**Product**
A metal tracked robot chassis: a small powered carrier that drives on two metal tracks and steers by their difference.

**Who needs it**
Small robot builders, teaching labs and contest teams. They mount their own arm, camera or sensors on it and don't want to develop a drive base.

**Volume and cost**
- 1,000 a year
- Middle price: above plastic toys, well below industrial carriers

**Payload and interfaces**
- 5 kg, centred, with its centre of mass up to 100 mm above the deck
- Clear flat mounting area of at least 120 × 180 mm
- Hole pattern for an Arduino Uno R3
- One standard servo let into the deck: body 40 × 20 mm, 27 mm deep, M3 screws on 48 × 10 mm
- Lighting to the front

**Size and mass**
- Fits a storage tray of 300 × 280 × 115 mm
- At most 2.5 kg with batteries

**Driving, with full payload**
- 0.2 m/s on a level floor
- Climbs 10° and turns on the spot on carpet
- Each ground support can rise 5 mm over a cable while the deck stays supported
- 15 mm clear of the floor between the tracks
- Resolves the travel of each side to 5 mm

**Duty**
- 45 minutes of hard driving on a charge; batteries charge in place and can be changed without dismantling
- Survives being driven against a wall until someone notices
- Indoor floors, carpet and dry, dusty yards; no water
- Users service it with hand tools

**Maker**
A small robotics firm with sheet-metal, machining, press, printing and assembly work in house or nearby. It has regular suppliers of castings, mouldings, forgings, springs, electronics and coatings.

# The design

**What the payload and the carpet ask**

I allow 2.2 kg for the chassis, so the loaded machine weighs 7.2 kg, or 71 N. On a 10° slope it needs 71 × sin 10° = 12 N. I add 7 N for track losses, assumed at a tenth of the weight. That makes about 10 N per track.

Turning on the spot drags the tracks sideways. If three wheels a side share the weight over 118 mm of track, they stand on average 40 mm from their middle. With tracks 206 mm apart and a friction of 0.8, each track needs 0.8 × 71 × 40 / 206 = 11 N, plus 3.5 N of losses. A longer ground contact would raise that in proportion. So the front and rear wheels stand clear of the floor, and only three wheels a side press on it.

**Where the drive goes**

A sprocket at the rear end would have far more wrap. But its motors would lie across the rear, where the cells, switch and charging socket need access. I put the sprocket high in the middle, at 80 mm, with each motor crosswise under the deck. The price is a wrap of only about 30°, so one or two teeth pull at a time. The tooth flanks stand square to the link where they drive, so that the pull doesn't lift the track.

The motor is a bought 25 mm gearmotor rated at 9 V, 150 rpm and 0.29 N m. Three lithium cells would give it 12.6 V when full, so I use two, at 7.4 V. Free speed falls to 123 rpm.

Sixteen teeth of 7.8 mm pitch move 125 mm a turn, or 0.26 m/s free. Twelve teeth would pull harder but give only 0.19 m/s, below the target. At the 20 mm pitch radius the rated torque gives 0.29 / 0.020 = 14.5 N per track. The slope needs 10 N; a turn on the spot takes all of it, but only for seconds. Stalled on two cells it gives 38 N.

The sprocket overhangs the gearbox's front bearing by about 28 mm. An outboard bearing would need a bracket round the track, so the 4 mm shaft carries it alone. At stall the two runs of track load it with roughly 42 N. Where the shaft's flat begins, that gives 42 N × 26 mm / 5.2 mm³ = 210 MPa of bending. It alternates at the flat's notch with every turn, so fatigue and the maker's permitted side load have to be checked. Wear of the gearbox's bearing is the other thing to watch.

**Letting the wheels rise**

Axles bolted to the side plates would be cheapest, but a cable under one wheel would lift the whole deck. Each road wheel therefore sits on a 25 mm arm that swings 26°, from 48° to 22° below level. This lifts the wheel 25 × (sin 48° − sin 22°) = 9.2 mm. The arm is a flat bell crank with a tension spring on its short lever. The lever's screw runs in a curved slot in the plate, which stops the swing at both ends.

The first and third wheels also bear the track's tension, so their springs have 1.1 mm wire and the middle one 1.0 mm. The first two arms lead and the third trails, which keeps the load over the middle of the wheels.

The wheel hangs 25 mm outboard of its arm. To resist that tilt, each arm is staked on a 14 mm brass bush that turns in grease on a clamped stainless sleeve. With 0.05 mm of play the tilt is 0.05 / 14, or 0.2°.

**Keeping the track on**

When the road wheels rise, the track goes slack. The raised rear wheel takes this up on a sprung arm. Its spring gives 0.68 N m about the pivot, and the two runs of track act on about 32 mm, so the track holds 21 N. That is more than the rated pull.

In forward drive the rear run is the tight one, and a hard pull draws this arm against its stop. I set the stop 2° away, which frees only 1.2 mm of track. At stall the wheel loads the arm with about 70 N, so this arm is steel where the road arms are aluminium.

The front idler is clamped in a 10 mm slot, which sets the track's slack and takes up wear.

**Links by the hundred thousand**

There are 74 links a side, 148,000 a year. Milling them is out of the question, and that number pays for a die. They are die cast in zinc, with pin holes cored by slides, so nothing is drilled. One link serves both sides, turned round. The headed steel pins are cold headed. A knurl grips one knuckle and the next link turns freely.

A guide horn on each link runs between the two discs of every wheel. The 20,000 wheel discs and 6,000 road arms a year justify blanking tools. The toothed discs, rear arms, plates, deck and tray are needed in thousands and are cut by laser.

**Deck and frame**

The deck is 150 × 200 mm of 2 mm 5052 aluminium, with a front flange folded down for two lamps. It rests on tabs folded from the side plates, 116 mm apart. If only 60 mm of its length carried 50 N at mid-span, the stress would be 50 × 116 / 4 / 40 mm³ = 36 MPa, against a yield of about 190 MPa.

The servo is the tight fit. Its body hangs between the motor cans, with 1 mm at each end and about 0.6 mm to the motors' sensor boards. Those boards are narrow and their plugs point down for this reason.

**Cells, board and wiring**

A folded tray joins the plates behind the motors and carries the cell holder, main switch and driver board. At rated load each motor takes 4.5 × 0.29 / 0.93 = 1.4 A and the machine about 3 A from 2.6 Ah cells, which is 52 minutes. The driver limits each motor to 3.8 A, and a resettable 1.5 A fuse cuts off a motor that stays stalled. Hall sensors on the motors count travel. The lamp wires run in clips under the deck, and no cable crosses a moving joint.

**Putting it together**

Each side is finished on its own: motor, arms, springs, then track and wheels. The tray joins the two sides with four screws, the leads are plugged in, and the deck goes on with eight screws. The cells slide in from the rear under the deck. A track opens on its ground run, where a pin can pass below the plate.

**Check against the brief**

- **Size:** met, at about 261 × 254 × 103 mm for a tray of 300 × 280 × 115 mm.
- **Mass:** a first estimate gives 2.05 kg and the sum of the pieces nearer 2.2 kg; to be weighed.
- **Mounting area:** met, with 129 mm between the rows of screw heads and 200 mm of length, against 120 × 180 mm. The screw heads and tracks stand 3 mm above the deck, so a payload wider than 129 mm needs spacers.
- **Uno and servo:** the Uno met, by its four holes. The servo can slip to within 0.15 mm of the sensor boards, so the tolerances there must be added up.
- **Front lighting:** met, by two lamps.
- **5 kg payload:** deck strength met by the sum above; springs to be tested.
- **Speed:** about 0.23 m/s expected with payload; to be tested.
- **Slope and turning:** the rated pull suffices for the slope. The turn takes all of it at an assumed friction, so the drag on carpet has to be measured. The grip of bare metal on smooth floors is to be tested; if it fails, the links need rubber pads.
- **Tall payload:** with its centre 100 mm above the deck, the loaded machine's centre of mass lies about 157 mm up. Facing up the 10° slope, the weight line moves back by 157 × tan 10° = 28 mm, 24 mm short of the last road wheel. The springs' squat takes some of that, and a hard stop while backing down could then throw machine and payload over backwards. The driver board must therefore spread every start and stop over at least half a second, which isn't programmed yet; from 0.26 m/s that moves the weight line only 157 × 0.52 / 9.81 = 8 mm. To be tested, also when the main switch cuts the power without this ramp.
- **5 mm rise:** with 5 kg the arms should stand within 10° of their lower stops, which leaves 6 mm; to be tested.
- **Floor clearance:** met, with 17.6 mm under the arms' ends at any lift, against 15 mm.
- **Travel resolution:** two pulses a motor turn through 45:1 give 125 / 90 = 1.4 mm, against 5 mm; met.
- **Running time:** 52 minutes by the sum above, against 45; to be tested.
- **Charging and changing cells:** met, by the rear socket and the way out under the deck.
- **Stall:** if loaded tracks slip instead, each motor draws about 3 A; the fuse's trip time and the motor's heating then have to be worked out and tested.
- **Dust:** the track hinges run dry; wear to be tested.
- **Service:** met with hex keys, spanners and a pin punch.
- **Price:** not costed.

Three weaknesses remain. Empty, the machine stands almost on the arms' lower stops, so its wheels can hardly drop into hollows; that takes less preload and a longer swing. With all three wheels of a side at full lift, the rear arm takes up 6 of about 7 mm of slack; its slot must be longer. And the short wrap on the sprocket may let the track jump under shock, so a sure hold there is still missed. More wrap needs a track that falls more steeply on both sides of the sprocket, by lower end wheels or by rollers that press on its back. Their places, their load and the track's new length have to be worked out; the model still has the short wrap.

design.py (build123d, millimetres) builds the pieces and their assembly, and ends with product, the parts list, where each made piece names the folder of its shop programs. Its other words: bodies: what moves as one, the first standing still; joins: how the copies of a body hold; joints: a tree, each at 0 in the pose drawn; after: joints that move first; holds_by: the pair that keeps a setting, or hand, or load; flexible: thin and springy; stops: copies that meet at the end of a range; loops: pins that close a linkage; couples: gears, screws, belts and cables; rolls: how it runs on the floor; springs: their two ends; cables: drawn only; order: each copy with the way it comes from, and how far; show: about six seconds of the product at work; set: formed after fitting; along: threaded on before the wire is fixed; limp: a chain's hinge; carries: the load of its use; yearly: how many are made in a year; spec: the ratings, loads, sizes and flows of such a product; drives: what moves each axis; tools: tool points with their payload; unit: two parts of one bought reducer or screw. Part 1 of 2:

FILE: design.py
"""Tracked robot chassis with metal tracks and sprung road wheels. x to the right, y to the rear, z up."""
import math
from itertools import pairwise

from build123d import *


UP = (Align.CENTER, Align.CENTER, Align.MIN)
DOWN = (Align.CENTER, Align.CENTER, Align.MAX)
SIDES = (1, -1)  # right, left


def polar(centre, radius, angle):
    return centre[0] + radius * math.cos(math.radians(angle)), centre[1] + radius * math.sin(math.radians(angle))


def heading(a, b):
    return math.degrees(math.atan2(b[1] - a[1], b[0] - a[0]))


def both_sides(points):
    return [(side * x, y) for x, y in points for side in SIDES]


# Sheet and screws
SHEET = 2
BEND_R = 2
CHAMFER = 0.3
DRILL_POINT = 0.3  # in diameters
M3_CLEAR, M4_CLEAR = 3.4, 4.3
CAP = {2: (3.8, 1.5), 3: (5.5, 2.5), 4: (7, 3)}  # ISO 4762: head, key
NUT = {3: (5.5, 2.4), 4: (7, 3.2)}  # ISO 4032: across flats, height
BUTTON = {3: (5.7, 1.65, 2), 4: (7.6, 2.2, 2.5)}  # ISO 7380: head, height, key
SUNK_HEAD = 2.24  # ISO 10642, in diameters
CLINCH, CLINCH_SHANK = (6.3, 1.5), (4.2, 0.9)  # self-clinching nut M3
WASHER_D, WASHER_T = 9, 0.8  # ISO 7089 M4
SMALL_WASHER, WIDE_WASHER = (2.2, 5, 0.3), (M4_CLEAR, 12, 1)  # ISO 7089 M2, ISO 7093 M4
PENNY_D, PENNY_T = 16, 1.2

# Deck
DECK_W, DECK_L, DECK_Z, DECK_CORNER = 150, 200, 100, 10
FLANGE_W, FLANGE_L, FLANGE_ANGLE, FLANGE_CORNER = 105, 26.5, 85, 13
LAMP_X, LAMP_DROP, LAMP_HOLE = 29.5, 11.5, 12.2
DECK_SCREW_X, DECK_SCREW_Y = 67.5, (-62.5, -32.5, 32.5, 62.5)
BRACKET_D, BRACKET_Y, BRACKET_HOLES = 3.6, 48, ((44, 15), (49, 8), (63, 8))  # four like groups of six holes
BRACKETS = [(x, way * BRACKET_Y + end * y) for x, y in BRACKET_HOLES for way in SIDES for end in SIDES]
UNO_AT, UNO_HOLES = (-41.5, -66.7), ((13.97, 2.54), (15.24, 50.8), (66.04, 7.62), (66.04, 35.56))  # Arduino Uno R3, from its corner
DECK_HOLES = {
    14.5: both_sides([(43, 0)]),
    13: [(0, 75)],
    8: both_sides([(36.5, -48), (31, -72.5)]),
    BRACKET_D: both_sides([(65, -90), (65, 90), (67.5, -10.5), (67.5, 10.5), (41, -16.5), (41, -79.5), *BRACKETS]),
    3.2: [(0, 62), (0, 52), (0, 26.5), *both_sides([(7, 57)]), *[(UNO_AT[0] + x, UNO_AT[1] + y) for x, y in UNO_HOLES]],
    3: [(-18.5, -23.2), (-18.5, -51.1), (11, -39.5), (24, -23.2), (24, -38.4), *both_sides([(20.5, -16), (20.5, -64.2)]),
        (0, 42.5), *both_sides([(10.2, 42.5), (10.2, 27.5), (3.4, 35), (10.2, 35), (17, 35)])],
}
DECK_SLOTS = [  # x, y, length, width, angle
    (0, -90, 84, 3, 0), (0, 90, 84, 3, 0), (0, -47, 30, 2, 0),
    *[(side * 33, 31.5, 23, 3, 90) for side in SIDES], *[(side * 57.5, 0, 23, 3, 90) for side in SIDES],
    *[(side * 58, way * 82, 20, 3, -45 * side * way) for side in SIDES for way in SIDES],
]
SERVO_Y, SERVO_WINDOW, SERVO_NOTCH, SERVO_LEAD = 7.5, (41, 21), (48, 10, 3.2), (3, 8)  # standard servo, 40 x 20 and 27 deep, M3 screws on 48 x 10
MICRO_Y, MICRO_WINDOW, MICRO_NOTCH = -77.3, (24, 12), (28, 2.6)  # micro servo, M2 screws 28 apart

# Track
PITCH, BARREL_R, PIN_HOLE = 7.8, 1.8, 1.75
HINGE_PLAY, WEB = 0.2, 1.35
LINK_IN, LINK_OUT = -17.2, 24  # edges, from the wheels' middle plane
KNUCKLE_W, KNUCKLE_X = 4.4, (-15, -5, 5, 15)
LUG_W = 1.8
TREAD_H, TREAD_FOOT, TREAD_TOP, TREAD_SLOPE, TREAD_NOTCH = 3.3, (-0.3, 2.8), (0, 1.9), 3, (2.4, 0.4)
RIB_W, RIB_H, RIB_END = 0.9, (2.7, 1.5), 1
RIB_SPLAYS = ((0.8, 1.5), (1.5, 1.5), (1.5, 0.6), (0.6, 1.5))  # of each finger's two ribs
TOOTH_ROOM = 3.2
HORN_H, HORN_FOOT, HORN_TIP = 5.8, (2.6, 3.4), (1.4, 1.6)
GUIDE_H, GUIDE_FOOT, GUIDE_TOP = 2.9, (16.2, 1.8), (14.2, 1.3)  # the rib at the horn's foot leaves 0.6 to each wheel disc, as the sprocket's teeth do
PIN_D, PIN_L, PIN_HEAD, PIN_KNURL, PIN_POINT = 1.6, 40.6, (2.6, 0.6), (1.84, 3), (1, 0.6)
HINGE_RANGE = (-47, 35)  # inward, outward
LINKS = 74

# Wheels
WHEEL_X = 103  # middle plane of all wheels
WHEEL_D, WHEEL_GAP, WHEEL_SCREW_R = 37, 17, 7.5
WHEEL_WINDOW = (10.5, 15)
WINDOW_ANGLE, WINDOW_CORNER = 66, 1.2
DISC_HOLE, MARK_D, MARK_R = 3.2, 2.5, 13.5
BEARING_BORE, BEARING_D, BEARING_W, BEARING_FLANGE = 4, 8, 3, (9.2, 0.6)  # MF84ZZ
BEARING_RING, BEARING_SEAT = 5, 7.99
AXLE_D, JOURNAL_D, AXLE_STEP, END_PLAY = 6, 3.98, (5, 0.6), 0.4
AXLE_M4, AXLE_M2 = (8.8, 10.5), (6, 7.5)  # thread and hole depths
AXLE_FLATS, FLATS_Z, FLATS_W = 5, 9, 3  # for the spanner that holds an axle against its screw
STANDOFF_AF = 4.7
FLANGE_X = WHEEL_GAP / 2 + SHEET + BEARING_FLANGE[1]  # the bearings' outer faces, from the middle plane

# Sprocket and hub
SPROCKET = (-8, 80)
TEETH, SPROCKET_D, SPROCKET_GAP, SPROCKET_SCREW_R = 16, 46.4, 28, 9
PITCH_R = PITCH / 2 / math.sin(math.pi / TEETH)
SEAT_R, ROOT_PLAY, TOOTH_CORNER = BARREL_R + 0.2, 0.1, 0.7
SPROCKET_WINDOW = (11, 15)
HUB_X, HUB_D = 76.5, 11
HUB_SPIGOT, HUB_FLATS = 7, 5.5  # in the outer disc, which is clamped to the shoulder round it
HUB_KEY, HUB_BORE_L, HUB_M4, SET_SCREW_Z = 1.8, 12.5, (16.5, 19), (2.8, 7.3)
HUB_L = WHEEL_X + SPROCKET_GAP / 2 + HUB_KEY - HUB_X

# Suspension
PLATE_X = DECK_W / 2  # outer face of the side plates
ARM_L, LEVER_L, LEVER_ANGLE, LEVER_SCREW = 25, 18, -105, 3
ARM_RADII = (8, 6, 4.5)  # at pivot, axle and lever
ARM_ANGLE, ARM_SWING = 228, 26
WRAP_R = WHEEL_D / 2 + BARREL_R
ROAD = [(y, WRAP_R + TREAD_H) for y in (-66, -11.4, 52)]
REAR, REAR_ANGLE = (100, 50), 322
RECOIL_RANGE = (-2, 12)  # the motor's pull frees 1.2 mm of track at most; outward it takes up 6 mm, three times what the rated load lets out
AXLES = [*ROAD, REAR]
HANDS = (-1, -1, 1, 1)  # the first two arms lead and the others trail, so that the load stays over the wheels' middle
ARM_ANGLES = [ARM_ANGLE, ARM_ANGLE, 180 - ARM_ANGLE, REAR_ANGLE]
SWINGS = [(0, ARM_SWING)] * 3 + [RECOIL_RANGE]
PIVOTS = [polar(axle, -ARM_L, angle) for axle, angle in zip(AXLES, ARM_ANGLES)]
LEVER_SIZES = [(LEVER_L, angle - hand * LEVER_ANGLE) for angle, hand in zip(ARM_ANGLES[:3], HANDS)] + [(ARM_L, REAR_ANGLE)]  # the rear spring pulls at the axle
LEVERS = [polar(pivot, *size) for pivot, size in zip(PIVOTS, LEVER_SIZES)]
RECOIL_SPACER = (4.2, 6, 12)  # bore, outside, length: it carries the spring's eye and is the arm's stop
LEVER_PINS = [LEVER_SCREW] * 3 + [RECOIL_SPACER[1]]
SPRING_SPANS, SPRING_ANGLES = (27.6, 27, 27.6, 36.5), (180, 180, -15, 90)
ANCHORS = [polar(lever, span, angle) for lever, span, angle in zip(LEVERS, SPRING_SPANS, SPRING_ANGLES)]
# Springs: wire, outside, coils, free length. With 5 kg the road arms stand at about a third of their swing
MIDDLE_SPRING = (1, 7, 18, 29)
END_SPRING = (1.1, 7, 16, 29.4)  # first and third wheel, which also bear the track's tension and the pitching
RECOIL_SPRING = (1.2, 10, 11, 29.6)  # keeps about 21 N in the track through the arm's swing, more than the rated pull
SPRING_SIZES = [END_SPRING, MIDDLE_SPRING, END_SPRING, RECOIL_SPRING]
SPRING_LENGTHS = [span + (LEVER_SCREW + pin) / 2 + size[0] for span, pin, size in zip(SPRING_SPANS, LEVER_PINS, SPRING_SIZES)]
SPRING_X, RECOIL_X = 82.4, 67.6  # outside and inside the plate; the hooks lie free behind the heads of screws that their nuts lock
ANCHOR_L, RECOIL_SCREW_L, PIVOT_SCREW_L = 10, 20, 25
STOP_PLAY = 1  # across each stop slot: the pin runs clear of its sides wherever the pivot's screw is clamped in its hole
# Each arm is staked on a long bush, which turns on a clamped sleeve and is packed with lithium grease
BUSH_D, BUSH_BORE, BUSH_L, BUSH_SPIGOT, BUSH_RIM, ARM_BORE = 11, 7, 14, 8.95, (10.6, 0.7), 9
SLEEVE_D, SLEEVE_BORE, SLEEVE_FLANGE, BUSH_PLAY = 6.95, 4.1, 2.8, 0.2
SLEEVE_X, SLEEVE_L = PLATE_X + WIDE_WASHER[2], BUSH_L + BUSH_PLAY
BUSH_BODY = BUSH_L - SHEET - BUSH_RIM[1]
ARM_X = SLEEVE_X + BUSH_PLAY / 2 + BUSH_RIM[1]
IDLER_Z, IDLER_SLOT = 52.5, (-116, 10)

# Side plate
TAB_Y, TAB_L, TAB_W, TAB_CORNER = 48.5, 51, 17, 3
TAB_HOLES = [(x, y) for x, y in BRACKETS if x > PLATE_X - TAB_W]  # under the deck's outer bracket holes
PLATE_TOP = DECK_Z - 2 * SHEET - BEND_R  # where the tabs' bend starts
RELIEF = 2
NOSE_R, NOSE_Y = 11, -118
TAIL_Y, TAIL_Z = 111, 40
LOBE_Z, ARCH_Z, LOBE_R = 33, 42, 10
PLATE_SLOT = (-70, 75, 30, 4, 38)  # y, z, length, width, angle

# Gear motor, 25 mm
MOTOR_D, GEARBOX_L, CAN_D, CAN_L = 25, 21, 24.4, 31
BOSS_D, BOSS_H, MOTOR_SCREWS = 7, 2.5, 17
SHAFT_D, SHAFT_FLAT, SHAFT_L, FLAT_L = 4, 3.5, 14.5, 10.5
MOTOR_X, GEAR_RATIO = PLATE_X - SHEET, 45
ENCODER_Z = -GEARBOX_L - CAN_L - 2
MAGNET_D, ENCODER_PLUG_R = 9, 6.5  # magnet and board are narrow and the plug points down, which leaves a servo's room free

# Lamp
BEZEL_D, BEZEL_H, LAMP_THREAD, LAMP_BARREL, LED_D = 14, 5, 12, 10, 10
LAMP_WASHER, LAMP_NUT, LED_RIM = (18, 1), (14, 2.5), -8  # nut and rim

# Tray, cells, switch and driver board
TRAY_Z, TRAY_Y, TRAY_HALF, TRAY_CORNER = 38, (18, 87), 65, 3
EAR_W, EAR_TOP, EAR_SCREWS, EAR_SCREW_Z = 12, 54, (24, 54), 48.5
POST_X, POST_W, POST_Y, POST_TOP = -37, 28, 94, 64
SWITCH_Z, SWITCH_RIM, SWITCH_CUT, SWITCH_DEPTH, SWITCH_TABS, ROCKER_TILT = 53.5, (21, 15, 2), (19.4, 13), 12.5, (0, 7), 10
HOLDER_AT, HOLDER, HOLDER_FLOOR, HOLDER_SCREWS = (-26.5, 41), (77, 41, 20.5), 2, ((-13, 0), (13, 0))
CELL_D, CELL_L, CELL_PITCH = 18.6, 69, 20  # 18650 with its protection circuit
BOARD_AT, BOARD, BOARD_CORNER, BOARD_POST = (38, 52), (51, 68, 1.6), 2, 8
BOARD_HOLES = [(21.5, -30), (-21.5, -30), (21.5, 7), (-21.5, 30)]
BOARD_Z = TRAY_Z + SHEET + BOARD_POST
POWER_PLUG, SWITCH_PLUG, MOTOR_PLUG, LAMP_PLUG = (8, 8.5, 9.4), (10, 5, 9), (9.7, 7.4, 9.9), (5.9, 4.5, 6)  # JST VH, XT30, Micro-Fit 2 x 3, JST PH
PLUG_WALL, PLUG_GRIP = 0.7, 3
POWER_AT, SWITCH_AT, CHARGE_AT = (-15, 4), (-13.9, 16), (-4.5, 20.3)  # the sockets' pins on the board
MOTOR_AT, LAMP_AT = both_sides([(8, -23.6)]), [(21, -21.5), (21, -15.5)]
POWER_PINS, SWITCH_PINS = (3.96, 1.7), (5, 1.9)  # pitch, hole
SWITCH_MOUTH, MOTOR_MOUTH, MOTOR_PEG = 13.1, 10.4, (5.8, 3)  # from the pins; the peg's hole
JACK, JACK_FRONT, JACK_BLOCK, JACK_AXIS = (9, 14.5, 11), 13.7, 3.5, 6.5  # DC barrel socket 5.5 x 2.1
JACK_MOUTH, JACK_PIN, JACK_TAB, JACK_SLOT = (6.4, 9.5), 2, (2.4, 0.4, 3.5), (3, 1)
JACK_TABS = [Location((0, 0, 0)), Location((0, 6, 0)), Location((-4.7, 3, 0), (0, 0, 90))]
LOOM_X, LOOM_Z, WIRE_PITCH = 52.5, 96.3, 1.3  # the lamps' wires, under the deck
CLIP, CLIP_Y = (10, 10, 1), (-69, -22)


def belt(idler_y, swings):
    """The line of the pins as arcs and tangents: from the sprocket over the rear wheel, forward along the ground, and back over the idler.

    Swings after the fourth are further places of the rear wheel that the line goes round.
    """
    axles = [polar(PIVOTS[k], ARM_L, ARM_ANGLES[k] + HANDS[k] * swing) for k, swing in zip((0, 1, 2, 3, 3, 3), swings)]
    wheels = [(SPROCKET, PITCH_R), *[(axle, WRAP_R) for axle in axles[::-1]], ((idler_y, IDLER_Z), WRAP_R)]
    runs = list(pairwise(wheels + wheels[:1]))
    normals = [heading(a, b) + math.degrees(math.acos((ra - rb) / math.dist(a, b))) for (a, ra), (b, rb) in runs]
    return [(a, ra, arrive, ra * math.radians((arrive - leave + 1) % 360 - 1), math.dist(polar(a, ra, leave), polar(b, rb, leave)))
            for ((a, ra), (b, rb)), arrive, leave in zip(runs, normals[-1:] + normals, normals)]


def on_belt(spans, s):
    s %= sum(arc + straight for *_, arc, straight in spans)
    for centre, radius, arrive, arc, straight in spans:
        if s <= arc + straight + 1e-6:
            normal = arrive - math.degrees(min(s, arc) / radius)
            return polar(polar(centre, radius, normal), max(s - arc, 0), normal - 90)
        s -= arc + straight


def track(idler_y, run=0, swings=(0, 0, 0, 0)):
    """The pins, one pitch apart, after the robot has run forward; the last falls on the first if the track is taut."""
    spans, s = belt(idler_y, swings), -run
    pins = [on_belt(spans, s)]
    for _ in range(LINKS):
        for _ in range(4):
            s += PITCH - math.dist(pins[-1], on_belt(spans, s))
        pins.append(on_belt(spans, s))
    return pins


def taut(loose, tight, pins_at):
    """The setting between these two that draws the track taut."""
    for _ in range(20):
        middle = (loose + tight) / 2
        pins = pins_at(middle)
        loose, tight = (middle, tight) if pins[-1][0] > pins[0][0] else (loose, middle)
    return middle


IDLER = taut(IDLER_SLOT[0] + IDLER_SLOT[1] / 2, IDLER_SLOT[0] - IDLER_SLOT[1] / 2, track), IDLER_Z
PINS = track(IDLER[0])[:LINKS]


# Sheet pieces


def deck_sketch():
    with BuildSketch() as deck:
        RectangleRounded(DECK_W, DECK_L, DECK_CORNER)
        for d, places in DECK_HOLES.items():
            with Locations(*places):
                Circle(d / 2, mode=Mode.SUBTRACT)
        with Locations(*both_sides([(DECK_SCREW_X, y) for y in DECK_SCREW_Y])):
            Circle(M3_CLEAR / 2, mode=Mode.SUBTRACT)
        for x, y, length, width, angle in DECK_SLOTS:
            with Locations((x, y)):
                SlotOverall(length, width, rotation=angle, mode=Mode.SUBTRACT)
        with Locations((0, SERVO_Y)):
            Rectangle(*SERVO_WINDOW, mode=Mode.SUBTRACT)
            with GridLocations(0, SERVO_NOTCH[1], 1, 2):
                SlotCenterToCenter(SERVO_NOTCH[0], SERVO_NOTCH[2], mode=Mode.SUBTRACT)
            with Locations((SERVO_WINDOW[0] / 2, 0)):  # notch for the servo's lead
                Rectangle(2 * SERVO_LEAD[0], SERVO_LEAD[1], mode=Mode.SUBTRACT)
        with Locations((0, MICRO_Y)):
            Rectangle(*MICRO_WINDOW, mode=Mode.SUBTRACT)
            SlotCenterToCenter(*MICRO_NOTCH, mode=Mode.SUBTRACT)
    return deck.sketch


def flange_sketch():
    """The lamp flange, hanging from y = 0."""
    with BuildSketch() as flange:
        Rectangle(FLANGE_W, FLANGE_L, align=(Align.CENTER, Align.MAX))
        fillet(flange.vertices().group_by(Axis.Y)[0], FLANGE_CORNER)
        with Locations(*both_sides([(LAMP_X, -LAMP_DROP)])):
            Circle(LAMP_HOLE / 2, mode=Mode.SUBTRACT)
    return flange.sketch


DECK_BEND = Axis((0, -DECK_L / 2, DECK_Z - SHEET - BEND_R), (1, 0, 0))
FLANGE_FACE = Plane((0, *polar((-DECK_L / 2, DECK_Z - SHEET - BEND_R), BEND_R + SHEET, 90 + FLANGE_ANGLE)), x_dir=(1, 0, 0), z_dir=(0, *polar((0, 0), 1, 90 + FLANGE_ANGLE)))


def make_deck():
    top, flange = deck_sketch(), flange_sketch()
    with BuildPart() as deck:
        extrude(Plane.XY.offset(DECK_Z) * top, amount=SHEET, dir=(0, 0, -1))
        with BuildSketch(Plane.XZ.offset(DECK_L / 2)):
            with Locations((0, DECK_Z - SHEET / 2)):
                Rectangle(FLANGE_W, SHEET)
        revolve(axis=DECK_BEND, revolution_arc=FLANGE_ANGLE)
        extrude(FLANGE_FACE * flange, amount=SHEET, dir=-FLANGE_FACE.z_dir)
    return deck.part


def plate_sketch():
    """A side plate below its tabs, in y and z."""
    edge = TAB_Y + TAB_L / 2
    nose, shoulder, (first, second, third, _) = (NOSE_Y, IDLER_Z), PLATE_TOP - RELIEF, [y for y, z in PIVOTS]
    lower = [(third + 20, TAIL_Z), (third + 4, LOBE_Z), (second + 15, ARCH_Z), (second - 4, LOBE_Z), (first + 15, ARCH_Z), (first - 4, LOBE_Z), (NOSE_Y + 26, ARCH_Z + 2)]
    with BuildSketch() as plate:
        with BuildLine():
            Polyline(polar(nose, NOSE_R, 125), (-edge, shoulder), (-edge, PLATE_TOP), (edge, PLATE_TOP), (edge, shoulder))
            FilletPolyline((edge, shoulder), (TAIL_Y, shoulder), (TAIL_Y, TAIL_Z), *lower, polar(nose, NOSE_R, 277), radius=LOBE_R)
            ThreePointArc(polar(nose, NOSE_R, 277), polar(nose, NOSE_R, 180), polar(nose, NOSE_R, 125))
        make_face()
        with Locations((0, PLATE_TOP)):  # the edge between the tabs
            Rectangle(2 * TAB_Y - TAB_L, 2 * RELIEF, mode=Mode.SUBTRACT)
        with Locations((IDLER_SLOT[0], IDLER_Z)):
            SlotCenterToCenter(IDLER_SLOT[1], M4_CLEAR, mode=Mode.SUBTRACT)
        with Locations(PLATE_SLOT[:2]):
            SlotOverall(*PLATE_SLOT[2:4], rotation=PLATE_SLOT[4], mode=Mode.SUBTRACT)
        with Locations(*PIVOTS):
            Circle(M4_CLEAR / 2, mode=Mode.SUBTRACT)
        for pivot, (reach, angle), hand, (low, high), d in zip(PIVOTS, LEVER_SIZES, HANDS, SWINGS, LEVER_PINS):  # the lever's pin stops at both ends of this slot
            spare = math.degrees(STOP_PLAY / 2 / reach)
            SlotArc(CenterArc(pivot, reach, angle + hand * (low + spare), hand * (high - low - 2 * spare), mode=Mode.PRIVATE), d + STOP_PLAY, mode=Mode.SUBTRACT)
        with Locations(SPROCKET):
            Circle(BOSS_D / 2 + 0.15, mode=Mode.SUBTRACT)
            with GridLocations(MOTOR_SCREWS, 0, 2, 1):
                Circle(M3_CLEAR / 2, mode=Mode.SUBTRACT)
        with Locations(*[(y, EAR_SCREW_Z) for y in EAR_SCREWS]):
            Circle(M3_CLEAR / 2, mode=Mode.SUBTRACT)
    return plate.sketch


def tab_sketch():
    """Both tabs of a side plate: x along the plate, y from the end of the bend."""
    with BuildSketch() as tabs:
        with Locations(*both_sides([(TAB_Y, 0)])):
            Rectangle(TAB_L, TAB_W - SHEET - BEND_R, align=(Align.CENTER, Align.MIN))
        fillet(tabs.vertices().group_by(Axis.Y)[-1], TAB_CORNER)
        with Locations(*[(y, PLATE_X - SHEET - BEND_R - x) for x, y in TAB_HOLES]):
            Circle(BRACKET_D / 2, mode=Mode.SUBTRACT)
    return tabs.sketch


def make_right_plate():
    web, tabs, root = plate_sketch(), tab_sketch(), PLATE_X - SHEET - BEND_R
    with BuildPart() as plate:
        extrude(Plane.YZ.offset(PLATE_X) * web, amount=SHEET, dir=(-1, 0, 0))
        with BuildSketch(Plane.XY.offset(PLATE_TOP)):
            with Locations(*[(PLATE_X - SHEET / 2, way * TAB_Y) for way in SIDES]):
                Rectangle(SHEET, TAB_L)
        revolve(axis=Axis((root, 0, PLATE_TOP), (0, -1, 0)), revolution_arc=90)
        extrude(Plane((root, 0, DECK_Z - SHEET), x_dir=(0, 1, 0)) * tabs, amount=SHEET, dir=(0, 0, -1))
        with Locations(*[(DECK_SCREW_X, y, DECK_Z - SHEET) for y in DECK_SCREW_Y]):
            Hole(CLINCH_SHANK[0] / 2, SHEET)
        with Locations(Plane.YZ.offset(PLATE_X)), Locations(*ANCHORS):  # M3 for the springs' screws
            Hole(1.5, SHEET)
    return plate.part


def make_left_plate():
    right = make_right_plate()
    with BuildPart() as plate:
        mirror(right, about=Plane.YZ)
    return plate.part


def tray_sketch():
    root = MOTOR_X - SHEET - BEND_R
    with BuildSketch() as base:
        with Locations((0, TRAY_Y[0])):
            Rectangle(2 * TRAY_HALF, TRAY_Y[1] - TRAY_Y[0], align=(Align.CENTER, Align.MIN))
        fillet(base.vertices().group_by(Axis.Y)[-1], TRAY_CORNER)
        with Locations(*[(0, y) for y in EAR_SCREWS]):
            Rectangle(2 * root, EAR_W)
        with Locations((POST_X, TRAY_Y[1])):
            Rectangle(POST_W, POST_Y - SHEET - BEND_R - TRAY_Y[1], align=(Align.CENTER, Align.MIN))
        for at, holes in ((HOLDER_AT, HOLDER_SCREWS), (BOARD_AT, BOARD_HOLES)):
            with Locations(at), Locations(*holes):
                Circle(M3_CLEAR / 2, mode=Mode.SUBTRACT)
    return base.sketch


def ear_sketch():
    """The tray's two ears on one side, in y and z."""
    with BuildSketch() as ear:
        with Locations(*[(y, EAR_TOP) for y in EAR_SCREWS]):
            Rectangle(EAR_W, EAR_TOP - TRAY_Z - SHEET - BEND_R, align=(Align.CENTER, Align.MAX))
        fillet(ear.vertices().group_by(Axis.Y)[-1], TRAY_CORNER)
        with Locations(*[(y, EAR_SCREW_Z) for y in EAR_SCREWS]):
            Circle(CLINCH_SHANK[0] / 2, mode=Mode.SUBTRACT)
    return ear.sketch


def post_sketch():
    """The tray's rear flange with the switch's cut-out, in x and z."""
    with BuildSketch() as post:
        with Locations((POST_X, POST_TOP)):
            Rectangle(POST_W, POST_TOP - TRAY_Z - SHEET - BEND_R, align=(Align.CENTER, Align.MAX))
        fillet(post.vertices().group_by(Axis.Y)[-1], TRAY_CORNER)
        with Locations((POST_X, SWITCH_Z)):
            Rectangle(*SWITCH_CUT, mode=Mode.SUBTRACT)
    return post.sketch


def make_tray():
    base, ear, post, bend = tray_sketch(), ear_sketch(), post_sketch(), SHEET + BEND_R
    with BuildPart() as tray:
        extrude(Plane.XY.offset(TRAY_Z) * base, amount=SHEET, dir=(0, 0, 1))
        for side in SIDES:
            with BuildSketch(Plane.YZ.offset(side * (MOTOR_X - bend))):
                with Locations(*[(y, TRAY_Z + SHEET / 2) for y in EAR_SCREWS]):
                    Rectangle(EAR_W, SHEET)
            revolve(axis=Axis((side * (MOTOR_X - bend), 0, TRAY_Z + bend), (0, -side, 0)), revolution_arc=90)
            extrude(Plane.YZ.offset(side * MOTOR_X) * ear, amount=SHEET, dir=(-side, 0, 0))
        with BuildSketch(Plane.XZ.offset(bend - POST_Y)):
            with Locations((POST_X, TRAY_Z + SHEET / 2)):
                Rectangle(POST_W, SHEET)
        revolve(axis=Axis((0, POST_Y - bend, TRAY_Z + bend), (1, 0, 0)), revolution_arc=90)
        extrude(Plane.XZ.offset(-POST_Y) * post, amount=SHEET, dir=(0, -1, 0))
    return tray.part


LEVER_END = polar((0, 0), LEVER_L, LEVER_ANGLE)


def arm_sketch(lever):
    """An arm about its pivot, the wheel's end along x; with its lever it is a bell crank."""
    hub_r, end_r, lever_r = ARM_RADII
    with BuildSketch() as arm:
        Circle(hub_r)
        for length, radius, angle in [(ARM_L, end_r, 0)] + [(LEVER_L, lever_r, LEVER_ANGLE)] * lever:
            end, lean = polar((0, 0), length, angle), math.degrees(math.acos((hub_r - radius) / length))
            Polygon(polar((0, 0), hub_r, angle - lean), polar(end, radius, angle - lean), polar(end, radius, angle + lean), polar((0, 0), hub_r, angle + lean), align=None)
            with Locations(end):
                Circle(radius)
        if lever:
            fillet(arm.vertices().sort_by_distance((*polar((0, 0), hub_r, LEVER_ANGLE / 2), 0))[0], lever_r)
        Circle(ARM_BORE / 2, mode=Mode.SUBTRACT)
        with Locations((ARM_L, 0)):
            Circle(M4_CLEAR / 2, mode=Mode.SUBTRACT)
    return arm.sketch


def make_swing_arm():
    outline = arm_sketch(lever=True)
    with BuildPart() as arm:
        extrude(outline, amount=SHEET, dir=(0, 0, 1))
        with Locations(LEVER_END):  # tapped
            Hole(LEVER_SCREW / 2)
    return arm.part


def make_recoil_arm():
    outline = arm_sketch(lever=False)
    with BuildPart() as arm:
        extrude(outline, amount=SHEET, dir=(0, 0, 1))
    return arm.part


def window_sketch(inner, outer):
    """Three windows between the spokes, which lie at 30, 150 and 270 degrees."""
    with BuildSketch() as window:
        Circle(outer)
        Circle(inner, mode=Mode.SUBTRACT)
        Polygon((0, 0), polar((0, 0), 2 * outer, -WINDOW_ANGLE / 2), polar((0, 0), 2 * outer, WINDOW_ANGLE / 2), align=None, mode=Mode.INTERSECT)
        fillet([v for v in window.vertices() if abs(v.Y) > 1], WINDOW_CORNER)
    with BuildSketch() as windows:
        with PolarLocations(0, 3, 90):
            add(window.sketch)
    return windows.sketch


SPOKES = (30, 150, 270)


def make_wheel_disc():
    windows = window_sketch(*WHEEL_WINDOW)
    with BuildPart() as disc:
        Cylinder(WHEEL_D / 2, SHEET, align=UP)
        extrude(windows, amount=SHEET, dir=(0, 0, 1), mode=Mode.SUBTRACT)
        with Locations((0, 0, SHEET)):
            CounterSinkHole(BEARING_SEAT / 2, BEARING_SEAT / 2 + CHAMFER, counter_sink_angle=90)
        with PolarLocations(WHEEL_SCREW_R, 3, SPOKES[0]):
            Hole(DISC_HOLE / 2)
        with Locations((0, -MARK_R)):  # location hole
            Hole(MARK_D / 2)
    return disc.part


def toothed_sketch(keyed):
    """A sprocket disc with a tooth gap on the y axis: the outer one is keyed to the hub's flats, the inner one sits on its stem."""
    windows, step = window_sketch(*SPROCKET_WINDOW), 360 / TEETH
    seat, neighbour = (polar((0, 0), PITCH_R - BARREL_R - ROOT_PLAY + SEAT_R, angle) for angle in (90, 90 - step))
    flank = [polar(neighbour, math.dist(seat, neighbour) - SEAT_R, heading(neighbour, seat) - angle) for angle in (0, 22, 44)]
    with BuildSketch() as gap:  # each flank is an arc about the next seat: square to the link where it drives, so that the pull doesn't lift the track
        with BuildLine():
            ThreePointArc(*flank)
            ThreePointArc(*[(-x, y) for x, y in flank])
            ThreePointArc(flank[0], polar(seat, SEAT_R, 270), (-flank[0][0], flank[0][1]))
            Line(flank[2], (-flank[2][0], flank[2][1]))
        make_face()
    with BuildSketch() as bore:
        Circle((HUB_SPIGOT if keyed else HUB_D) / 2 + 0.1)
        if keyed:
            Rectangle(HUB_D, HUB_FLATS + 0.2, mode=Mode.INTERSECT)
    with BuildSketch() as disc:
        Circle(SPROCKET_D / 2)
        with PolarLocations(0, TEETH):
            add(gap.sketch, mode=Mode.SUBTRACT)
        fillet([v for v in disc.vertices() if math.hypot(v.X, v.Y) > SPROCKET_D / 2 - 0.01], TOOTH_CORNER)
        add([windows, bore.sketch], mode=Mode.SUBTRACT)
        with PolarLocations(SPROCKET_SCREW_R, 3, SPOKES[0]):
            Circle(DISC_HOLE / 2, mode=Mode.SUBTRACT)
        with Locations((0, -MARK_R - 0.5)):  # location hole
            Circle(MARK_D / 2, mode=Mode.SUBTRACT)
    return disc.sketch


def make_toothed_disc(keyed):
    outline = toothed_sketch(keyed)
    with BuildPart() as disc:
        extrude(outline, amount=SHEET, dir=(0, 0, 1))
    return disc.part


def make_inner_toothed_disc():
    return make_toothed_disc(keyed=False)


def make_outer_toothed_disc():
    return make_toothed_disc(keyed=True)


# Track

KNUCKLES = [(x - KNUCKLE_W / 2, x + KNUCKLE_W / 2) for x in KNUCKLE_X] + [(LINK_OUT - LUG_W, LINK_OUT)]
GAPS = [(a[1], b[0]) for a, b in pairwise(KNUCKLES)]
FINGERS = [(a + HINGE_PLAY, b - HINGE_PLAY) for a, b in GAPS]
CLEAR_R = BARREL_R + HINGE_PLAY


def gap_room():
    """Where the fingers of the link before turn, under the tread bar."""
    with BuildPart() as room:
        for start, end in GAPS:
            with BuildSketch(Plane.YZ.offset(start)):
                Circle(CLEAR_R)
                Rectangle(2 * CLEAR_R, CLEAR_R, align=(Align.CENTER, Align.MAX))
            extrude(amount=end - start)
    return room.part


def make_track_link():
    """x across, the knuckles' pin on y = 0 and the fingers' on y = PITCH, z toward the ground."""
    room, cheek = gap_room(), KNUCKLE_X[0] + TOOTH_ROOM / 2
    with BuildPart() as link:
        with BuildSketch(Plane.XY):  # ribs, which frame a pocket on each finger
            for edges, splays in zip(FINGERS, RIB_SPLAYS):
                for edge, way, splay in zip(edges, (1, -1), splays):
                    foot = edge - way * splay
                    tip = edge + way * splay * (CLEAR_R - RIB_END) / (PITCH - 2 * CLEAR_R)
                    Polygon(*[(foot, CLEAR_R), (foot + way * RIB_W, CLEAR_R), (tip + way * RIB_W, PITCH - RIB_END), (tip, PITCH - RIB_END)][::way], align=None)
        extrude(amount=RIB_H[0])
        with BuildSketch(Plane.YZ):
            Polygon((CLEAR_R, 0), (PITCH - RIB_END, 0), (PITCH - RIB_END, RIB_H[1]), (CLEAR_R, RIB_H[0]), align=None)
        extrude(amount=LINK_OUT, both=True, mode=Mode.INTERSECT)
        with BuildSketch(Plane.YZ.offset(LINK_IN)):  # tread bar
            Polygon((TREAD_FOOT[0], 0), (TREAD_FOOT[1], 0), (TREAD_TOP[1], TREAD_H), (TREAD_TOP[0], TREAD_H), align=None)
        extrude(amount=LINK_OUT - LINK_IN)
        with BuildSketch(Plane.XZ):  # its sloping ends and its notches
            Polygon((LINK_IN, 0), (KNUCKLE_X[0], 0), (KNUCKLE_X[0], BARREL_R - 0.3), (KNUCKLE_X[0] + TREAD_SLOPE, TREAD_H), (LINK_IN, TREAD_H), align=None)
            Polygon((LINK_OUT, BARREL_R + 0.4), (LINK_OUT, TREAD_H), (LINK_OUT - TREAD_SLOPE, TREAD_H), align=None)
            with Locations(*[(x, TREAD_H) for x in KNUCKLE_X[1:]]):
                Trapezoid(*TREAD_NOTCH, 60, rotation=180, align=(Align.CENTER, Align.MIN))
        extrude(amount=PITCH, both=True, mode=Mode.SUBTRACT)
        with Locations((cheek, 0, 0)):  # web
            Box(LINK_OUT - cheek, PITCH - CLEAR_R, WEB, align=(Align.MIN, Align.MIN, Align.MAX))
        with Locations((KNUCKLE_X[3], 0, 0), (KNUCKLE_X[0], 0, 0)):  # the sprocket's teeth bear on these two knuckles
            Box(TOOTH_ROOM, PITCH, BARREL_R, align=(Align.CENTER, Align.MIN, Align.MAX), mode=Mode.SUBTRACT)
            with Locations((0, BARREL_R, 0)):
                Box(TOOTH_ROOM, PITCH, TREAD_H, align=(Align.CENTER, Align.MIN, Align.MIN), mode=Mode.SUBTRACT)
        add(room, mode=Mode.SUBTRACT)
        for start, end in KNUCKLES:
            with BuildSketch(Plane.YZ.offset(start)):
                Circle(BARREL_R)
            extrude(amount=end - start)
        for start, end in FINGERS:
            with BuildSketch(Plane.YZ.offset(start)), Locations((PITCH, 0)):
                Circle(BARREL_R)
                Rectangle(CLEAR_R, WEB, align=Align.MAX)
            extrude(amount=end - start)
        for height, foot, top in ((HORN_H, HORN_FOOT, HORN_TIP), (GUIDE_H, GUIDE_FOOT, GUIDE_TOP)):  # guide horn and rib
            for depth, size in ((WEB, foot), (WEB + height, top)):
                with BuildSketch(Plane.XY.offset(-depth)), Locations((0, PITCH / 2)):
                    RectangleRounded(*size, 0.5)
            loft()
        with BuildSketch(Plane.YZ), Locations((0, 0), (PITCH, 0)):  # cored
            Circle(PIN_HOLE / 2)
        extrude(amount=LINK_OUT, both=True, mode=Mode.SUBTRACT)
    return link.part


PIN_PROFILE = [(0, -PIN_HEAD[1]), (PIN_HEAD[0] / 2 - 0.2, -PIN_HEAD[1]), (PIN_HEAD[0] / 2, 0.2 - PIN_HEAD[1]), (PIN_HEAD[0] / 2, 0), (PIN_KNURL[0] / 2, 0),
               (PIN_KNURL[0] / 2, PIN_KNURL[1]), (PIN_D / 2, PIN_KNURL[1] + 0.4), (PIN_D / 2, PIN_L - PIN_POINT[1]), (PIN_POINT[0] / 2, PIN_L), (0, PIN_L)]


def turned(profile):
    """A solid of revolution about z from its (radius, z) outline."""
    with BuildPart() as piece:
        with BuildSketch(Plane.XZ):
            Polygon(*profile, align=None)
        revolve(axis=Axis.Z)
    return piece.part


def make_track_pin():
    """Its knurl, under the head, grips the innermost knuckle."""
    return turned(PIN_PROFILE)


# Turned pieces

ROAD_SHOULDER = WHEEL_X - FLANGE_X - ARM_X - SHEET
IDLER_SHOULDER = WHEEL_X - FLANGE_X - PLATE_X - PENNY_T
JOURNAL_L = 2 * FLANGE_X + END_PLAY


def tapped(d, pitch, thread, depth):
    """The room of a blind tapped hole, from z = 0 upward, with the drill's point."""
    core = (d - pitch) / 2
    return turned([(0, 0), (d / 2, 0), (d / 2, thread), (core, thread), (core, depth), (0, depth + 2 * core * DRILL_POINT)])


def make_axle(shoulder):
    end, r, step, journal = shoulder + JOURNAL_L, AXLE_D / 2, AXLE_STEP[0] / 2, JOURNAL_D / 2
    m4, m2 = tapped(4, 0.7, *AXLE_M4), tapped(2, 0.4, *AXLE_M2)
    with BuildPart() as axle:
        with BuildSketch(Plane.XZ):  # the step bears on the bearing's inner ring only
            Polygon((0, 0), (r, 0), (r, shoulder - AXLE_STEP[1] - CHAMFER), (r - CHAMFER, shoulder - AXLE_STEP[1]), (step, shoulder - AXLE_STEP[1]), (step, shoulder),
                    (journal, shoulder), (journal, end - 0.4), (journal - 0.15, end), (0, end), align=None)
        revolve(axis=Axis.Z)
        add(m4, mode=Mode.SUBTRACT)
        with Locations(Location((0, 0, end), (180, 0, 0))):
            add(m2, mode=Mode.SUBTRACT)
        with Locations((0, 0, FLATS_Z)), GridLocations(0, AXLE_FLATS + AXLE_D, 1, 2):
            Box(AXLE_D, AXLE_D, FLATS_W, align=UP, mode=Mode.SUBTRACT)
    return axle.part


def make_wheel_axle():
    return make_axle(ROAD_SHOULDER)


def make_idler_axle():
    return make_axle(IDLER_SHOULDER)


def bush_blank(length):
    """The pivot bush before it is staked, its outboard end on z = 0."""
    with BuildPart() as bush:
        Cylinder(BUSH_D / 2, BUSH_BODY, align=UP)
        Cylinder(BUSH_SPIGOT / 2, length, align=UP)
        Hole(BUSH_BORE / 2)
        chamfer(bush.edges().group_by(Axis.Z)[0], CHAMFER)
    return bush.part


def make_pivot_bush():
    """Its end is rolled over the arm, with a mandrel in the bore."""
    blank = bush_blank(BUSH_L)
    with BuildPart() as bush:
        add(blank)
        with BuildSketch(Plane.XY.offset(BUSH_L)):
            Circle(BUSH_RIM[0] / 2)
            Circle(BUSH_BORE / 2, mode=Mode.SUBTRACT)
        extrude(amount=-BUSH_RIM[1])
    return bush.part


def make_pivot_sleeve():
    """Its foot on z = 0; the screw lies flush in the flange."""
    with BuildPart() as sleeve:
        Cylinder(SLEEVE_D / 2, SLEEVE_L, align=UP)
        with Locations((0, 0, SLEEVE_L)):
            Cylinder(BUSH_D / 2, SLEEVE_FLANGE, align=UP)
        chamfer(sleeve.edges().group_by(Axis.Z)[0] + sleeve.edges().group_by(Axis.Z)[-1], CHAMFER)
        with Locations((0, 0, SLEEVE_L + SLEEVE_FLANGE)):
            CounterSinkHole(SLEEVE_BORE / 2, 2 * SUNK_HEAD, counter_sink_angle=90)
    return sleeve.part


def make_hub():
    m4 = tapped(4, 0.7, *HUB_M4)
    with BuildPart() as hub:
        Cylinder(HUB_D / 2, HUB_L - HUB_KEY, align=UP)
        chamfer(hub.edges().group_by(Axis.Z)[-1], CHAMFER)
        Cylinder(HUB_SPIGOT / 2, HUB_L, align=UP)
        chamfer(hub.edges().group_by(Axis.Z)[0] + hub.edges().group_by(Axis.Z)[-1], CHAMFER)
        Cylinder(SHAFT_D / 2, HUB_BORE_L, align=UP, mode=Mode.SUBTRACT)  # for the motor's 4 mm D shaft
        Cone(SHAFT_D / 2 + CHAMFER, SHAFT_D / 2, CHAMFER, align=UP, mode=Mode.SUBTRACT)
        with Locations((0, 0, HUB_BORE_L)):
            Cone(SHAFT_D / 2, 0, DRILL_POINT * SHAFT_D, align=UP, mode=Mode.SUBTRACT)
        with Locations(Location((0, 0, HUB_L), (180, 0, 0))):
            add(m4, mode=Mode.SUBTRACT)
        with Locations((0, 0, HUB_L)), GridLocations(0, HUB_FLATS + HUB_D, 1, 2):  # two flats drive the outer disc
            Box(HUB_D, HUB_D, HUB_KEY, align=DOWN, mode=Mode.SUBTRACT)
        with Locations(*[Location((0, 0, z), (-90, 0, 0)) for z in SET_SCREW_Z]):  # M3
            Cylinder(1.5, HUB_D, align=UP, mode=Mode.SUBTRACT)
    return hub.part


def tension_spring(wire, outside, length):
    eye = (outside - wire) / 2
    with BuildPart() as spring:
        with Locations((0, 0, length / 2)):
            Cylinder(outside / 2, length - 4 * eye + wire)
            Cylinder(outside / 2 - wire, length, mode=Mode.SUBTRACT)
        with Locations(*[Location((0, 0, z), (90, 0, 0)) for z in (eye, length - eye)]):
            Torus(eye, wire / 2)
        with Locations((eye, 0, length / 2)):
            Box(wire * 0.9, wire * 0.9, length - 2 * eye)
        Box(2 * outside, 2 * outside, length, align=UP, mode=Mode.INTERSECT)
    return spring.part


def make_end_spring():
    return tension_spring(*END_SPRING[:2], SPRING_LENGTHS[0])


def make_spring():
    return tension_spring(*MIDDLE_SPRING[:2], SPRING_LENGTHS[1])


def make_recoil_spring():
    return tension_spring(*RECOIL_SPRING[:2], SPRING_LENGTHS[3])


def make_driver_board():
    with BuildPart() as board:
        with BuildSketch():
            RectangleRounded(*BOARD[:2], BOARD_CORNER)
            with Locations(*BOARD_HOLES):
                Circle(DISC_HOLE / 2, mode=Mode.SUBTRACT)
            with Locations(POWER_AT), GridLocations(POWER_PINS[0], 0, 2, 1):
                Circle(POWER_PINS[1] / 2, mode=Mode.SUBTRACT)
            with Locations(SWITCH_AT), GridLocations(0, SWITCH_PINS[0], 1, 2):
                Circle(SWITCH_PINS[1] / 2, mode=Mode.SUBTRACT)
            with Locations(*MOTOR_AT), Locations((0, -MOTOR_PEG[0])):
                Circle(MOTOR_PEG[1] / 2, mode=Mode.SUBTRACT)
            with Locations(CHARGE_AT), Locations(*JACK_TABS):
                SlotOverall(*JACK_SLOT, mode=Mode.SUBTRACT)
        extrude(amount=BOARD[2])
    return board.part


# Standard parts


def hex_socket(key, top, depth):
    with BuildPart() as socket:
        with BuildSketch(Plane.XY.offset(top)):
            RegularPolygon(key / 2, 6, major_radius=False)
        extrude(amount=-depth)
    return socket.part


def screw(d, length, head, key, depth):
    """head: its (radius, z) outline from the shank round to the top."""
    body, socket = turned([(0, -length), (0.4 * d, -length), (d / 2, 0.1 * d - length), *head, (0, head[-1][1])]), hex_socket(key, head[-1][1], depth)
    with BuildPart() as piece:
        add(body)
        add(socket, mode=Mode.SUBTRACT)
    return piece.part


def make_cap_screw(d, length):
    r, key = CAP[d][0] / 2, CAP[d][1]
    return screw(d, length, [(d / 2, 0), (r, 0), (r, 0.9 * d), (r - 0.1 * d, d)], key, 0.55 * d)


def make_button_screw(d, length):
    head, height, key = BUTTON[d]
    return screw(d, length, [(d / 2, 0), (head / 2, 0), (head / 2, 0.2 * height), (0.39 * head, 0.7 * height), (0.23 * head, height)], key, 0.35 * d)


def make_countersunk_screw(d, length):
    r = SUNK_HEAD * d / 2
    return screw(d, length, [(d / 2, d / 2 - r), (r, 0)], BUTTON[d][2], 0.37 * d)


def make_set_screw(length):
    return screw(3, length, [(1.5, 0)], 1.5, 1.6)


def make_hexagon(d, flats, height):
    """A nut or standoff, tapped through."""
    with BuildPart() as nut:
        Cylinder(0.6 * flats, height, align=UP)
        chamfer(nut.edges().filter_by(GeomType.CIRCLE), 0.08 * flats)
        with BuildSketch():
            RegularPolygon(flats / 2, 6, major_radius=False)
        extrude(amount=height, mode=Mode.INTERSECT)
        Hole(d / 2)
    return nut.part


def make_clinch_nut():
    with BuildPart() as nut:
        Cylinder(CLINCH[0] / 2, CLINCH[1], align=UP)
        Cylinder(CLINCH_SHANK[0] / 2, CLINCH_SHANK[1], align=DOWN)
        Hole(1.5)
    return nut.part


def make_washer(bore, outside, thickness):
    with BuildPart() as washer:
        Cylinder(outside / 2, thickness, align=UP)
        Hole(bore / 2)
    return washer.part


def make_outer_ring():
    """With its shields; the flange stands on z = 0."""
    r, shield, lip, (flange, rim) = BEARING_D / 2, BEARING_RING / 2 + 0.05, BEARING_D / 2 - 0.5, BEARING_FLANGE
    low = rim - BEARING_W
    return turned([(lip, low), (r - 0.15, low), (r, low + 0.15), (r, 0), (flange / 2, 0), (flange / 2, rim), (lip, rim), (lip, rim - 0.3), (shield, rim - 0.3), (shield, low + 0.3), (lip, low + 0.3)])


def make_inner_ring():
    with BuildPart() as ring:
        with Locations((0, 0, BEARING_FLANGE[1])):
            Cylinder(BEARING_RING / 2, BEARING_W, align=DOWN)
        Hole(BEARING_BORE / 2)
    return ring.part


# The gear motor: its face on z = 0, its shaft toward +z


def make_gearbox():
    with BuildPart() as gearbox:
        Cylinder(MOTOR_D / 2, GEARBOX_L, align=DOWN)
        chamfer(gearbox.edges().filter_by(GeomType.CIRCLE), CHAMFER)
        Cylinder(BOSS_D / 2, BOSS_H, align=UP)
        with Locations((0, 0, -5)):
            Cylinder(MOTOR_D / 2 - 0.5, GEARBOX_L - 7, align=DOWN, mode=Mode.SUBTRACT)
        Hole(SHAFT_D / 2 + 0.02)
        with GridLocations(0, MOTOR_SCREWS, 1, 2):
            Hole(1.5, 4.5)
    return gearbox.part


def make_output_shaft():
    with BuildPart() as shaft:
        with Locations((0, 0, SHAFT_L)):
            Cylinder(SHAFT_D / 2 - 0.01, SHAFT_L + 11.8, align=DOWN)
            chamfer(shaft.edges().group_by(Axis.Z)[-1], CHAMFER)
            with Locations((0, SHAFT_FLAT - SHAFT_D / 2, 0)):
                Box(SHAFT_D, SHAFT_D, FLAT_L, align=(Align.CENTER, Align.MIN, Align.MAX), mode=Mode.SUBTRACT)
        with Locations((0, 0, -5.1)):  # last gear
            Cylinder(6, 3, align=DOWN)
        with Locations((0, 0, BOSS_H + 0.1)):  # clip
            Cylinder(3, 0.5, align=UP)
    return shaft.part


def make_motor_can():
    with BuildPart() as can:
        with Locations((0, 0, -GEARBOX_L)):
            Cylinder(CAN_D / 2, CAN_L, align=DOWN)
            fillet(can.edges().filter_by(GeomType.CIRCLE), 1)
            with Locations((0, 0, -2)):  # inside the magnets
                Cylinder(8.5, CAN_L - 5, align=DOWN, mode=Mode.SUBTRACT)
        with Locations((0, 0, ENCODER_Z)):
            Cylinder(3.2, 2, align=UP)  # rear bearing
            with GridLocations(18, 0, 2, 1):  # tags
                Box(0.6, 2.4, 2, align=UP)
        Hole(1.02, 2 * -ENCODER_Z)
    return can.part


def make_rotor():
    """Pinion, armature, commutator and the encoder's magnet on one shaft."""
    front, rear, magnet = -GEARBOX_L - 2.1, -GEARBOX_L - CAN_L + 3.1, ENCODER_Z - 3.8
    return turned([(0, magnet - 3), (MAGNET_D / 2, magnet - 3), (MAGNET_D / 2, magnet), (1, magnet), (1, rear), (2.5, rear), (2.5, rear + 5), (8.2, rear + 6), (8.2, front - 2), (2, front - 1), (2, front), (1, front),
                   (1, -18), (2.2, -18), (2.2, -12), (0, -12)])


def make_encoder_board():
    with BuildPart() as board:
        with BuildSketch(Plane.XY.offset(ENCODER_Z)):
            with Locations((-CAN_D / 2, 0)):
                RectangleRounded(CAN_D / 2 + ENCODER_PLUG_R + MOTOR_PLUG[2], MOTOR_PLUG[0], 1, align=(Align.MIN, Align.CENTER))
            Circle(1.5, mode=Mode.SUBTRACT)
        extrude(amount=-1.6)
        with Locations((0, 0, ENCODER_Z - 1.6)), PolarLocations(3.3, 2, 135, 180):  # Hall sensors, under the magnet
            Box(1.3, 2.9, 1.1, align=DOWN)
    return board.part


# The lamp: the panel's face on z = 0, shining toward +z


def make_lamp_bezel():
    r, bore, base = BEZEL_D / 2, LED_D / 2, LAMP_WASHER[1]
    top, end = base + BEZEL_H, base - LAMP_BARREL
    return turned([(bore, end), (LAMP_THREAD / 2, end), (LAMP_THREAD / 2, base), (r, base), (r, top - 0.3), (r - 0.3, top), (r - 0.7, top), (bore, base),
                   (bore, LED_RIM + 1), (bore + 0.5, LED_RIM + 1), (bore + 0.5, LED_RIM), (bore, LED_RIM)])


def make_lamp_led():
    with BuildPart() as led:
        with Locations((0, 0, LAMP_WASHER[1] + BEZEL_H)):
            Cylinder(LED_D / 2, BEZEL_H + LAMP_BARREL + 1, align=DOWN)
        fillet(led.edges().group_by(Axis.Z)[-1], LED_D / 2 - 0.2)
        with Locations((0, 0, LED_RIM)):
            Cylinder(LED_D / 2 + 0.5, 1, align=UP)
    return led.part


# Holder, cells, switch and connectors

CELL_Z = HOLDER_FLOOR + CELL_D / 2
CELL_END = HOLDER[0] / 2 - 2.6  # where a plus pole meets its button


def make_holder():
    length, width, height = HOLDER
    with BuildPart() as holder:
        Box(*HOLDER, align=UP)
        fillet(holder.edges().filter_by(Axis.Z), 1)
        with Locations((0, 0, HOLDER_FLOOR)):
            Box(length - 3, width - 2.2, height, align=UP, mode=Mode.SUBTRACT)
            Box(length - 3, 1.2, CELL_D / 2 + 1, align=UP)
            Box(length / 2, 2, height, align=UP, mode=Mode.SUBTRACT)
            with Locations(*HOLDER_SCREWS):
                CounterSinkHole(DISC_HOLE / 2, 1.5 * SUNK_HEAD, counter_sink_angle=90)
        with BuildSketch(Plane.YZ):  # lips that clip over the cells
            Polygon((width / 2 - 1.1, CELL_Z + 2), (width / 2 - 1.1, CELL_Z + 7), (width / 2 - 1.9, CELL_Z + 4), align=None)
            mirror(about=Plane.YZ)
        extrude(amount=length / 2 - 10, both=True)
        with Locations((0, 0, height / 2)):  # room for fingers
            Box(length / 2, 2 * width, height, align=UP, mode=Mode.SUBTRACT)
    return holder.part

def make_holder_contacts():
    wall = HOLDER[0] / 2 - 1.5
    with BuildPart() as contacts:
        for way in SIDES:
            with Locations(Location((0, way * CELL_PITCH / 2, CELL_Z), (0, 90 * way, 0))):
                with Locations((0, 0, wall - 0.2), (0, 0, 0.2 - wall)):
                    Box(13, 14, 0.4)
                with Locations((0, 0, CELL_END)):
                    Cylinder(3, wall - CELL_END, align=UP)
                with Locations((0, 0, -wall)):
                    Cone(5.5, 3, wall + CELL_END - CELL_L + 0.3, align=UP)
                    with Locations((0, 0, 0.4)):
                        Cone(4.6, 2.4, wall + CELL_END - CELL_L - 0.1, align=UP, mode=Mode.SUBTRACT)
        with Locations((0.2 - wall, 0, CELL_Z + 4.5)):  # the strap that puts the cells in series
            Box(0.4, CELL_PITCH, 4)
    return contacts.part


def make_cell():
    r = CELL_D / 2
    return turned([(0, 0), (r - 0.4, 0), (r, 0.5), (r, CELL_L - 1.7), (r - 0.4, CELL_L - 1.2), (3.3, CELL_L - 1.2), (3.3, CELL_L), (0, CELL_L)])


def make_switch_housing():
    length, width = SWITCH_CUT[0] - 0.3, SWITCH_CUT[1] - 0.3
    with BuildPart() as housing:
        Box(*SWITCH_RIM, align=UP)
        fillet(housing.edges().filter_by(Axis.Z), 1)
        Box(length, width, SWITCH_DEPTH, align=DOWN)
        with BuildSketch(Plane.XZ):  # snap wedges
            Polygon((length / 2, -SHEET + 0.1), (length / 2 - 0.1, -8), (length / 2 + 0.65, -SHEET - 0.3), align=None)
            mirror(about=Plane.YZ)
        extrude(amount=3, both=True)
        with Locations((0, 0, -4.6)):
            Box(length - 2, width - 1.4, SWITCH_DEPTH, align=UP, mode=Mode.SUBTRACT)
        with Locations(Location((0, 0, 1), (90, 0, 0))):
            Cylinder(0.65, width - 0.5, mode=Mode.SUBTRACT)
        with Locations(*[(x, 0, -SWITCH_DEPTH) for x in SWITCH_TABS]):
            Box(0.8, 4.8, 7.5, align=DOWN)
    return housing.part


def make_switch_rocker():
    """About its pivot, level."""
    r = SWITCH_CUT[0] / 2 - 1.4
    crest = 1.3 + r * math.tan(math.radians(ROCKER_TILT))
    with BuildPart() as rocker:
        with BuildSketch(Plane.XZ):
            Circle(r)
            Polygon((0, 1.3), (-r, crest), (-r, -2), (r, -2), (r, crest), align=None, mode=Mode.INTERSECT)
        extrude(amount=SWITCH_CUT[1] / 2 - 1, both=True)
        Cylinder(0.6, SWITCH_CUT[1] - 0.9, rotation=(90, 0, 0))
    return rocker.part


def make_socket(size):
    length, width, height = size
    with BuildPart() as socket:
        Box(*size, align=UP)
        with Locations((0, 0, 1.5)):
            Box(length - 2 * PLUG_WALL, width - 2 * PLUG_WALL, height, align=UP, mode=Mode.SUBTRACT)
            Box(1.6, width, height, align=(Align.CENTER, Align.MIN, Align.MIN), mode=Mode.SUBTRACT)  # keyway
    return socket.part


def make_plug(size):
    length, width, height = size
    with BuildPart() as plug:
        with Locations((0, 0, 1.5)):
            Box(length - 2 * PLUG_WALL, width - 2 * PLUG_WALL, height, align=UP)
            Box(1.5, width / 2, height, align=(Align.CENTER, Align.MIN, Align.MIN))  # key
        with Locations((0, 0, height + 0.2)):
            Box(length, width, PLUG_GRIP - 0.2, align=UP)
    return plug.part


def make_charge_socket():
    """On the board's top, its mouth toward +y."""
    width, length, height = JACK
    with BuildPart() as socket:
        with BuildSketch(Plane.XZ.offset(-JACK_FRONT)):
            Rectangle(width, JACK_AXIS, align=(Align.CENTER, Align.MIN))
            with Locations((0, JACK_AXIS)):
                Circle(width / 2 - 0.5)
        extrude(amount=length)
        with Locations((0, JACK_FRONT, 0)):
            Box(width, JACK_BLOCK, height, align=(Align.CENTER, Align.MAX, Align.MIN))
        with BuildSketch(Plane.XZ.offset(-JACK_FRONT)), Locations((0, JACK_AXIS)):
            Circle(JACK_MOUTH[0] / 2)
        extrude(amount=JACK_MOUTH[1], mode=Mode.SUBTRACT)
    return socket.part


def make_charge_contacts():
    with BuildPart() as contacts:
        with BuildSketch(Plane.XZ.offset(JACK_MOUTH[1] - JACK_FRONT)), Locations((0, JACK_AXIS)):
            Circle(JACK_PIN / 2)
        extrude(amount=1 - JACK_MOUTH[1])
        with Locations(*JACK_TABS):
            Box(*JACK_TAB, align=DOWN)
    return contacts.part


def make_cable_clip():
    """Its adhesive face on z = 0; the wires slip in from the side."""
    room = 4 * WIRE_PITCH + 0.6
    with BuildPart() as clip:
        Box(*CLIP, align=DOWN)
        with BuildSketch(Plane.XZ.offset(-CLIP[1] / 4)), Locations((0, -CLIP[2])):
            Rectangle(room + 2, WIRE_PITCH + 1.1, align=(Align.CENTER, Align.MAX))
            Rectangle(room, WIRE_PITCH + 0.1, align=(Align.CENTER, Align.MAX), mode=Mode.SUBTRACT)
            Rectangle(room, 0.8, align=Align.MAX, mode=Mode.SUBTRACT)
        extrude(amount=CLIP[1] / 2)
    return clip.part


# Places


def outward(side, x, at, turn=0):
    """z points outboard, y up; turn is about the product's x axis."""
    return Plane((side * x, *at), x_dir=(0, side, 0), z_dir=(side, 0, 0)).location * Rot(0, 0, side * turn)


def inward(side, x, at, turn=0):
    return outward(side, x, at, turn) * Rot(0, 180, 0)


def spoked(place, radius):
    return [place * Pos(*polar((0, 0), radius, angle)) * Rot(0, 0, angle + 30) for angle in SPOKES]


def link_place(side, k):
    """The left track is the right one's link turned round."""
    a, b = (PINS[k], PINS[(k + 1) % LINKS])[::side]
    across, along = Vector(side, 0, 0), Vector(0, b[0] - a[0], b[1] - a[1]).normalized()
    return Plane((side * WHEEL_X, *a), x_dir=across, z_dir=across.cross(along)).location


def spring_place(side, k):
    along, x = Vector(0, *polar((0, 0), 1, SPRING_ANGLES[k])), RECOIL_X if k == 3 else SPRING_X
    return Plane(Vector(side * x, *LEVERS[k]) - along * (LEVER_PINS[k] + SPRING_SIZES[k][0]) / 2, x_dir=along.cross(Vector(1, 0, 0)), z_dir=along).location


def arm_place(side, k):
    """A trailing arm is a leading one turned over."""
    return Plane.YZ.offset(side * (ARM_X + SHEET / 2)).location * Pos(*PIVOTS[k]) * Rot(0, 0, ARM_ANGLES[k]) * Rot(90 + 90 * HANDS[k], 0, 0) * Pos(0, 0, -SHEET / 2)


def lying(at, size, mouth, way):
    """A socket that lies on the board, its mouth so far from its pins."""
    return ON_BOARD * Plane(Vector(*at, size[1] / 2) + Vector(way) * (mouth - size[2]), x_dir=Vector(0, 0, 1).cross(Vector(way)), z_dir=way).location


SPROCKET_TURN = heading(SPROCKET, PINS[0]) - 90  # a tooth gap takes that pin
ARMS = [(side, k) for side in SIDES for k in range(4)]
ROAD_ARMS = [(side, k) for side, k in ARMS if k < 3]
WHEELS = [(side, AXLES[k], 50 * k + 20 * side) for side, k in ARMS] + [(side, IDLER, 0) for side in SIDES]  # side, axis, turn
DISCS = [way(side, WHEEL_X + sign * WHEEL_GAP / 2, at, turn) for side, at, turn in WHEELS for way, sign in ((inward, -1), (outward, 1))]
HUBS = [outward(side, HUB_X, SPROCKET, SPROCKET_TURN) for side in SIDES]
TOOTHED = [way(side, WHEEL_X + sign * SPROCKET_GAP / 2, SPROCKET, SPROCKET_TURN) for side in SIDES for way, sign in ((inward, -1), (outward, 1))]
MOTORS = [outward(side, MOTOR_X, SPROCKET, -90 * side) for side in SIDES]
ENCODER_PLUGS = [motor * Plane((ENCODER_PLUG_R, 0, ENCODER_Z - 1.6 - MOTOR_PLUG[1] / 2), x_dir=(0, -1, 0), z_dir=(1, 0, 0)).location for motor in MOTORS]
LAMPS = [FLANGE_FACE.location * Pos(side * LAMP_X, -LAMP_DROP) for side in SIDES]
DECK_SCREWS = both_sides([(DECK_SCREW_X, y) for y in DECK_SCREW_Y])
EARS = [(side, (y, EAR_SCREW_Z)) for side in SIDES for y in EAR_SCREWS]
